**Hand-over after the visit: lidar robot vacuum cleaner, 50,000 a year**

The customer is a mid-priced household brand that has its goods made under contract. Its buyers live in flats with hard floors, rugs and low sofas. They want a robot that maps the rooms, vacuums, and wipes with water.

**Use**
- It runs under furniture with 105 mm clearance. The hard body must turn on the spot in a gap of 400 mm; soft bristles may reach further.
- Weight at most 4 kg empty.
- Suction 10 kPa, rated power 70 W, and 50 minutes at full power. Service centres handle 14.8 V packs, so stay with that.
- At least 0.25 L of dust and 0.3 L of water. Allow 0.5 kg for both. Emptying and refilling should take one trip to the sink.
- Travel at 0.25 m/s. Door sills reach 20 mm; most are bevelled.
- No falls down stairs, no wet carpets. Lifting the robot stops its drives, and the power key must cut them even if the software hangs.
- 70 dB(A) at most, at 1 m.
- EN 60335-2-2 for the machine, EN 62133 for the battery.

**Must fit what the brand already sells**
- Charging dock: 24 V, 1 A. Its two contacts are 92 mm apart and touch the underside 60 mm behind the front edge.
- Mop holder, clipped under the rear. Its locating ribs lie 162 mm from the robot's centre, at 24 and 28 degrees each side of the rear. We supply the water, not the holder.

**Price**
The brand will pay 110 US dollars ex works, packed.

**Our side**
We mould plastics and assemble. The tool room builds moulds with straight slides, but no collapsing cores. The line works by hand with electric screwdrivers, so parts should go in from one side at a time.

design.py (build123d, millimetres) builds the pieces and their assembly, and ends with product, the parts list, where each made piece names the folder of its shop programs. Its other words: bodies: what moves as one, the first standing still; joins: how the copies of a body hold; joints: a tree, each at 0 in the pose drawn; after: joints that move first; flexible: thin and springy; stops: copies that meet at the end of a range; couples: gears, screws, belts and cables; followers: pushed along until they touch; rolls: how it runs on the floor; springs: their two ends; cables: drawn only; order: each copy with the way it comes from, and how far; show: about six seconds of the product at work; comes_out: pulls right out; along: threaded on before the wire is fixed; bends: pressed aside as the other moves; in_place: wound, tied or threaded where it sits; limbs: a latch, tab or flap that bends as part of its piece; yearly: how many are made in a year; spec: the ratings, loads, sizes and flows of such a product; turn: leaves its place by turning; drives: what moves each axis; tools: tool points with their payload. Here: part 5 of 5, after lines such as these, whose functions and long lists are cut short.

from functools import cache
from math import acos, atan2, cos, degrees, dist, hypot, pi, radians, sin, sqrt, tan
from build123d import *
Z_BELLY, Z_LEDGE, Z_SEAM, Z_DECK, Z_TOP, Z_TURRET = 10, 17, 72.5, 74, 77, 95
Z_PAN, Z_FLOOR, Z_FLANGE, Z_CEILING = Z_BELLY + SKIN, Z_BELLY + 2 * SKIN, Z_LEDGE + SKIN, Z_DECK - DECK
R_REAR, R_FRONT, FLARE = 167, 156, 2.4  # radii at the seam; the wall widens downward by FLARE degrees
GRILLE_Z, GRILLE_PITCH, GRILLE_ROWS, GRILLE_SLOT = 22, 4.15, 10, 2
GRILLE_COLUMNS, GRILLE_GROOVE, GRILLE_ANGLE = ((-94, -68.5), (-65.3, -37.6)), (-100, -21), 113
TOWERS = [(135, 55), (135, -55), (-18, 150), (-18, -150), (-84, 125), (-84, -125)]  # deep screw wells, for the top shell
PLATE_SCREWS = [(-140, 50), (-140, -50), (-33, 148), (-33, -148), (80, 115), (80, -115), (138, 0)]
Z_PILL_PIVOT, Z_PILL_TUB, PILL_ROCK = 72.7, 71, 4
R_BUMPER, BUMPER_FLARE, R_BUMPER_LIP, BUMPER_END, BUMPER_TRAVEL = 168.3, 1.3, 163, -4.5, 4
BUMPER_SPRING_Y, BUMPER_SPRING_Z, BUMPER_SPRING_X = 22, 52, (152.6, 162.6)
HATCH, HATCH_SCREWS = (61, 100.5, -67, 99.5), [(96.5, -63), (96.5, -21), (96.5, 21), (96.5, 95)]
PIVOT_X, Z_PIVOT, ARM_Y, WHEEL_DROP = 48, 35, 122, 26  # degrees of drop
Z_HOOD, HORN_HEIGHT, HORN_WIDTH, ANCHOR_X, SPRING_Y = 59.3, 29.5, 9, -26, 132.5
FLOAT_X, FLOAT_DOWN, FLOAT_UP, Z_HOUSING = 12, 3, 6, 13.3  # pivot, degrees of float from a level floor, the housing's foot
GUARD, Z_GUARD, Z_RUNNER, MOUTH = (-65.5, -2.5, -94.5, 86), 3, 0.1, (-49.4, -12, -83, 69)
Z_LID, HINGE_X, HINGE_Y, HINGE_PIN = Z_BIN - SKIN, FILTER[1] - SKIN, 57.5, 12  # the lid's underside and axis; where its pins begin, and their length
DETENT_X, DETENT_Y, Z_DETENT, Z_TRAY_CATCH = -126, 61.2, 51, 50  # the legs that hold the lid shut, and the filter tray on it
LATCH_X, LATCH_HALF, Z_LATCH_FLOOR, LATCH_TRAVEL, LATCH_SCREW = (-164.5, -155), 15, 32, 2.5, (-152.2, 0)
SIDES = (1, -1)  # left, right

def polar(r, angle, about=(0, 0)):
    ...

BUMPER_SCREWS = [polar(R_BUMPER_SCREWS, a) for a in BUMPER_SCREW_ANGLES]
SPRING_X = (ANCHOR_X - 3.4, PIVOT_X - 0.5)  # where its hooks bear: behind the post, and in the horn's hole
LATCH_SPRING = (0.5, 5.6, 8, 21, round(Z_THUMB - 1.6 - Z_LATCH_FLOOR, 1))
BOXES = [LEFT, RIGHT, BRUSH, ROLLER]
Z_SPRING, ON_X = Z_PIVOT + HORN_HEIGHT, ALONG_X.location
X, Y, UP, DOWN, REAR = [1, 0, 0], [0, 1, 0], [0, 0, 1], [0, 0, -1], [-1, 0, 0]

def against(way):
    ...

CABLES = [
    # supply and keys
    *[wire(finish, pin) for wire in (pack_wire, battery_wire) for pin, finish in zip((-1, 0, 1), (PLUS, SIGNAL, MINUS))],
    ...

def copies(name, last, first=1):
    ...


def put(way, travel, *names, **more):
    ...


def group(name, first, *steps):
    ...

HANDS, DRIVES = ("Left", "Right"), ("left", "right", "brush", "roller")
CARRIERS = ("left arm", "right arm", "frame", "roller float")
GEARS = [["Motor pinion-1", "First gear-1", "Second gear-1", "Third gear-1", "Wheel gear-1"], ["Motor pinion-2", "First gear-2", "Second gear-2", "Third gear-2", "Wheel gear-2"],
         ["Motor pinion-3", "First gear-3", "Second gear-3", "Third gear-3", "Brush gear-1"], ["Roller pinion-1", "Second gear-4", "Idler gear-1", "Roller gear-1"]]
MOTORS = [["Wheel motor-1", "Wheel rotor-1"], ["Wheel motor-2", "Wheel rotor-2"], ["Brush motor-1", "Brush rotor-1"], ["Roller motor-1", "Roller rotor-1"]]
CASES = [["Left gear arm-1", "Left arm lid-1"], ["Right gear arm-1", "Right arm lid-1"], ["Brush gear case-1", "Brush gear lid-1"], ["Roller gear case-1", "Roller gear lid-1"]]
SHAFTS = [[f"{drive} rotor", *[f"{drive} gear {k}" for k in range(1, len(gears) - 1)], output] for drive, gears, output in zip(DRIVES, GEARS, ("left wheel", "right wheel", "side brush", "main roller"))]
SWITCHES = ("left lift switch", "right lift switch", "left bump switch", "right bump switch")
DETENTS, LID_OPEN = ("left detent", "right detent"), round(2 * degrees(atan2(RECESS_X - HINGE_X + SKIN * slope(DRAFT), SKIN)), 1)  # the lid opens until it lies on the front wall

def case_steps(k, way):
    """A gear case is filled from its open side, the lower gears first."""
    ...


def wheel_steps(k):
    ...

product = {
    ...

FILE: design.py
    "stops": [
        *[{"joint": CARRIERS[k], "at": at, "between": [CASES[k][0], f"{HANDS[k]} wheel cover-1"]} for k in range(2) for at in (-WHEEL_DROP, 0)],
        {"joint": "roller float", "at": -FLOAT_DOWN, "between": ["Roller housing-1", "Chassis-1"]}, {"joint": "roller float", "at": FLOAT_UP, "between": ["Roller housing-1", "Duct tray-1"]},
        *[{"joint": "bumper", "at": at, "between": ["Bumper strip-1", "Chassis-1"]} for at in (-BUMPER_TRAVEL, 0)],
        *[{"joint": "buttons", "at": side * PILL_ROCK, "between": ["Button pill-1", "Top shell-1"]} for side in SIDES],
        {"joint": "latch", "at": 0, "between": ["Latch-1", "Latch washer-1"]}, {"joint": "latch", "at": -LATCH_TRAVEL, "between": ["Latch-1", "Container shell-1"]},
        {"joint": "lid", "at": LID_OPEN, "between": ["Container lid-1", "Container shell-1"]},
    ],

    "limbs": [{"name": name, "of": "Container lid-1", "box": [[DETENT_X - 4, side * DETENT_Y - 2, Z_DETENT - 5], [DETENT_X + 4, side * DETENT_Y + 2, Z_LID - 0.5]],
               "at": [DETENT_X, side * (DETENT_Y - 0.65), Z_LID], "axis": [-side, 0, 0], "range": [0, 6]} for name, side in zip(DETENTS, SIDES)],
    "couples": [
        *[{"follows": shafts[i], "drive": shafts[i + 1], "ratio": -driven / driver, "between": gears[i:i + 2]}
          for box, shafts, gears in zip(BOXES, SHAFTS, GEARS) for i, (driver, driven) in reversed(list(enumerate(box["meshes"])))],
        {"follows": "lidar rotor", "drive": "lidar", "between": ["Lidar pulley-1", "Lidar head-1"], "belt": "Lidar belt-1"},
    ],
    "followers": [
        *[{"joint": name, "between": [f"Switch lever-{k + 1}", by], "toward": -1} for k, (name, by) in enumerate(zip(SWITCHES, (CASES[0][0], CASES[1][0], "Bumper-1", "Bumper-1")))],
        *[{"joint": name, "between": [f"Key plunger-{k + 1}", "Button pill-1"], "toward": 1} for k, name in enumerate(("power key", "home key"))],
        *[{"joint": name, "between": ["Container lid-1", "Container shell-1"], "toward": -1} for name in DETENTS],
    ],
    "bends": [["Throat boot-1", "Chassis-1"], ["Throat boot-1", "Bottom cover-1"], ["Filter gasket-1", "Container lid-1"]],
    "springs": [
        *[{"copy": f"Wheel spring-{k + 1}", "from": ["frame", [SPRING_X[0], side * SPRING_Y, Z_SPRING]], "to": [CARRIERS[k], [SPRING_X[1], side * SPRING_Y, Z_SPRING]]} for k, side in enumerate(SIDES)],
        *[{"copy": f"Bumper spring-{k + 1}", **{end: [body, [x, side * BUMPER_SPRING_Y, BUMPER_SPRING_Z]] for end, body, x in zip(("from", "to"), ("frame", "bumper"), BUMPER_SPRING_X)}} for k, side in enumerate(SIDES)],
        {"copy": "Latch spring-1", "from": ["container", [sum(LATCH_X) / 2, 0, Z_LATCH_FLOOR]], "to": ["latch", [sum(LATCH_X) / 2, 0, Z_LATCH_FLOOR + LATCH_SPRING[4]]]},
    ],
    # wheels 61:1 and side brush 41:1 at 80 %, roller 6.4:1 at 88 %, lidar 5.8:1
    "drives": [
        *[{"joint": SHAFTS[k][-1], "by": MOTORS[k], "rated": 0.145, "peak": 0.5, "speed": 490} for k in range(2)],
        {"joint": "side brush", "by": MOTORS[2], "rated": 0.039, "peak": 0.18, "speed": 900},
        {"joint": "main roller", "by": MOTORS[3], "rated": 0.045, "peak": 0.12, "speed": 7500},
        {"joint": "fan", "by": ["Fan motor-1", "Fan rotor-1"], "rated": 0.008, "peak": 0.02, "speed": 276000},
        {"joint": "lidar", "by": ["Lidar motor-1", "Lidar pulley-1"], "rated": 0.003, "peak": 0.009, "speed": 1980},
    ],
    "tools": [{"on": "Container base-1", "at": [-124, 0, 35], "payload_kg": 0.5}],  # water and dust
    "rolls": {"along": X, "wheels": [["left wheel", "Tyre-1"], ["right wheel", "Tyre-2"], ["caster roller", "Caster roller-1"]]},
    # Rails. CELLS: 14.8 V from the pack, through the 7 A fuse F1. VBAT: CELLS through the main switch Q3; 5 A with all at work. The power key latches Q3 on through U9,
    #   and held for 3 s cuts it, and so every drive, whatever the controller U1 does; off, the pack gives 50 uA. No axis has a brake.
    #   DOCK: 24 V 1 A from the two pads. The charger U8 lives on it alone, and holds 1 A, then 16.8 V, on CELLS by Q2 (40 V) and its shunt R1; it watches the pack's thermistor.
    #   +5V: 3 A from the step-down converter U5, which VBAT or DOCK feeds. +3V3: 0.8 A from U6. The 12 V motors get VBAT chopped to 80 % at most.
    # Each cable is named after its keyed socket on the main board:
    #   battery: pack, thermistor and return, through the connector under the hatch.  dock: the two charging pads.  keys: the key board, on +3V3.
    #   left wheel, right wheel: motor on a DRV8871 bridge (U3, U4; VBAT, limited to 0.64 A, which spares the teeth), and Hall encoder on +3V3 into U1's counters.
    #   fan: VBAT 3.4 A to the blower's own driver, and its speed signal.  roller: VBAT 0.9 A, switched by Q1 and cut at 2 A by its shunt.
    #   brush: VBAT 0.15 A, by an AO3400A, and cut at 0.35 A by its shunt.  lidar: +5V 0.2 A, and its serial line to the navigation computer A1.
    #   lidar motor, pump: +5V 0.15 A, each by an AO3400A; the pump through the spring contacts, which also tell U1 that the container is in.  speaker: amplifier U7, on +5V.
    #   four cliff sensors, two sensor boards (+3V3) and the carpet sensor (+5V, through a divider): U1's analogue inputs.  two lift and two bump switches: U1's inputs, to ground.
    "cables": CABLES,
    "order": [
        {"put": ["Chassis-1"]},
        put(UP, 65, copies("Cliff sensor", 4)), put(UP, 55, copies("Sensor board", 2)[0]), put(UP, 55, copies("Sensor board", 2)[1]),
        group("carpet sensor", "Sensor sleeve-1", put(UP, 20, "Carpet sensor-1")), put(UP, 65, "@carpet sensor"),
        *[put(UP, 60, f"Microswitch-{n}", f"Switch lever-{n}") for n in (3, 4)], put(UP, 60, copies("Switch screw", 4, 3)),
        group("caster", "Caster fork-1", put(DOWN, 45, "Caster stem-1"), put(DOWN, 25, "Caster roller-1"), put(Y, 45, "Caster axle-1")),
        put(DOWN, 50, "@caster"), {"put": ["Caster clip-1"], "path": [[-10, 0, 0], [0, 0, 35]]},
        group("bottom", "Bottom cover-1", put(DOWN, 15, copies("Charging pad", 2))), put(DOWN, 70, "@bottom"), put(DOWN, 20, copies("Bottom screw", 2)),
        group("idle bearing", "Bearing block-1", put(against(Y), 15, "Idle bearing inner-1", "Idle bearing outer-1")),
        group("roller", "Roller core-1", put(Y, 160, copies("Roller blade", 2), copies("Bristle strip", 2)), put(Y, 20, "Drive cap-1"), put(against(Y), 20, "Idle cap-1"), put(against(Y), 15, "@idle bearing")),
        group("roller gear", "Roller gear-1", put(against(Y), 25, "Roller bearing inner-1", "Roller bearing outer-1"), put(Y, 15, "Roller bearing inner-2", "Roller bearing outer-2")),
        group("roller drive", CASES[3][0], *case_steps(3, Y)),
        group("roller module", "Roller housing-1", put(DOWN, 45, "@roller"), put(Y, 65, "@roller drive"), put(Y, 20, copies("Case screw", 2)), put(REAR, 15, "Throat boot-1")),
        put(UP, 80, "@roller module"),
        *wheel_steps(0), *wheel_steps(1),
        put(UP, 80, "@wheel module 1"), put(UP, 80, "@wheel module 2"), put(UP, 50, "@wheel cover 1"), put(UP, 50, "@wheel cover 2"), put(UP, 50, copies("Cover screw", 6)),
        # each spring is hooked into its horn, and swung down over its post
        *[{"put": [f"Wheel spring-{k + 1}"], "turn": {"at": [SPRING_X[1], side * SPRING_Y, Z_SPRING], "axis": Y, "angle": 6}, "path": [[1.3, 0, 0], [0, 0, 20]]} for k, side in enumerate(SIDES)],
        put(UP, 15, copies("Anchor washer", 2)), put(UP, 20, copies("Anchor screw", 2)),
        group("brush drive", CASES[2][0], *case_steps(2, DOWN)), put(UP, 70, "@brush drive"), put(UP, 60, copies("Gearbox screw", 3)),
        put(UP, 60, copies("Fan seat", 3)), put(UP, 65, "Fan stator-1", "Fan motor-1", "Fan rotor-1", "Impeller-1", "Fan cover-1"),
        group("duct", "Duct tray-1", put(UP, 15, "Duct lid-1"), put(DOWN, 10, "Fan gasket-1"), put(REAR, 20, "Outlet gasket-1")),
        put(UP, 35, "@duct"), put(UP, 35, copies("Duct screw", 3)), put(REAR, 110, "Outlet gasket-2", "Inlet gasket-1"), put(UP, 65, "Silencer-1"),
        put(UP, 65, [f"Speaker {name}-1" for name in ("basket", "cone", "gasket", "terminals")]),
        put(UP, 20, "Main board-1"), put(UP, 20, copies("Board screw", 4)),
        put(UP, 30, "Battery socket-1"), put(DOWN, 45, "Battery plug-1"),
        group("battery", "Battery-1", put(against(Y), 10, "Battery pad-1")), put(DOWN, 60, "@battery"),
        {"put": ["Battery hatch-1"], "turn": {"at": [HATCH[0], 0, Z_PAN], "axis": Y, "angle": 10}, "path": [[4, 0, -0.4], [0, 0, -15]]}, put(DOWN, 20, copies("Hatch screw", 4)),
        group("HEPA", "HEPA filter-1", put(UP, 10, "HEPA seal-1")),
        group("filter", "Filter tray-1", put(UP, 30, "Filter mesh-1"), put(UP, 30, "Foam filter-1"), put(UP, 30, "@HEPA")),
        group("lid", "Container lid-1", put(DOWN, 20, "Lid seal-1"), put(DOWN, 30, "@filter")),
        group("tank floor", "Container base-1", put(DOWN, 45, "Water pump-1", "Pump ring-1", "Pump plug-1"), put(DOWN, 10, "Pump plate-1"), put(DOWN, 15, copies("Pump screw", 2)),
              put(UP, 15, copies("Check valve", 2))),
        group("container", "Container shell-1", put(UP, 10, copies("Pump contact", 2)), {"put": ["Contact potting-1"], "in_place": "poured"},
              put(DOWN, 30, "Inlet flap-1"), {"put": ["Filter gasket-1"], "path": [[-12, 0, 0], [0, 0, 25]]}, put(DOWN, 45, "@tank floor"),
              put(UP, 40, "Latch spring-1"), put(UP, 40, "Latch-1"), put(UP, 10, "Latch washer-1"), put(UP, 15, "Latch screw-1"),
              put(UP, 15, "Filler plug-1"), put(UP, 35, "@lid"), put(Y, 55, "Hinge pin-1"), put(against(Y), 55, "Hinge pin-2")),
        put(REAR, 110, "@container"),
        group("key board", "Key board-1", *[put(UP, 10, f"Key switch-{n}", f"Key plunger-{n}") for n in (1, 2)]),
        group("lidar", "Lidar base-1", put(UP, 15, "Lidar bearing inner-1", "Lidar bearing outer-1"), put(UP, 15, "Lidar head-1"), put(DOWN, 25, "Lidar motor-1"), put(UP, 25, "Lidar pulley-1"),
              put(UP, 30, copies("Lidar motor screw", 2)), {"put": ["Lidar belt-1"], "in_place": "wound"}),  # the endless belt is stretched over both wheels
        group("top", "Top shell-1", put(DOWN, 85, "@lidar"), put(DOWN, 65, copies("Lidar screw", 4)), put(DOWN, 65, "@key board"), put(DOWN, 65, copies("Key board screw", 2)),
              put(DOWN, 65, "Spring contacts-1"), put(UP, 30, "Turret cap-1"), put(UP, 35, copies("Cap screw", 4)), put(UP, 15, "Button pill-1"), put(UP, 30, "Top plate-1"),
              put(DOWN, 70, copies("Plate screw", len(PLATE_SCREWS)))),
        put(UP, 70, "@top"), put(DOWN, 65, copies("Shell screw", len(TOWERS))),
        group("bumper", "Bumper-1", put(REAR, 20, "Front window-1"), put(Y, 20, "Side window-1")),
        put(X, 20, copies("Bumper spring", 2)), put(X, 180, "@bumper"), put(DOWN, 25, "Bumper strip-1"), put(DOWN, 30, copies("Strip screw", len(BUMPER_SCREWS))),
        group("guard", "Roller guard-1", put(DOWN, 10, copies("Guard wire", 2)), put(DOWN, 10, "Guard lip-1")), put(DOWN, 20, "@guard"),
        {"group": "side brush", "steps": [{"put": ["Brush hub-1", *copies("Bristle tuft", 3)]}, {"put": ["Side brush-1"], "in_place": "poured"}]},  # injected round hub and tufts
        put(DOWN, 20, "@side brush"), put(DOWN, 20, "Brush screw-1"),
    ],
    "show": [
        {"move": {"lidar": 720, "fan": 1440}, "seconds": 1, "steady": True},
        {"move": {"roll": 300, "lidar": 2160, "fan": 5040, "side brush": 1080, "main roller": 2160}, "seconds": 2.5, "steady": True},
        {"move": {"bumper": -BUMPER_TRAVEL, "roller float": FLOAT_UP, "lidar": 2400, "side brush": 1260, "main roller": 2520}, "seconds": 0.4, "steady": True},
        {"move": {"roll": 150, "bumper": 0, "roller float": 0, "lidar": 3240, "fan": 7200, "side brush": 1800, "main roller": 3600}, "seconds": 1.4, "steady": True},
        {"move": {"latch": -LATCH_TRAVEL}, "seconds": 0.3},
        {"move": {"container": 110}, "seconds": 0.7},
        {"move": {"lid": 90}, "seconds": 0.6},
    ],
    "spec": {"size": [342, 342, Z_TURRET], "grams": 3500, "volts": 14.8, "watts": 70,
             "flows": [{"of": "air", "bar": 0.1, "in": [MOUTH[1] - 1.5, -5, Z_GUARD + 1], "out": [*polar(R_REAR - 4.5, -GRILLE_ANGLE - 5), GRILLE_Z + 5 * GRILLE_PITCH]}]},
}
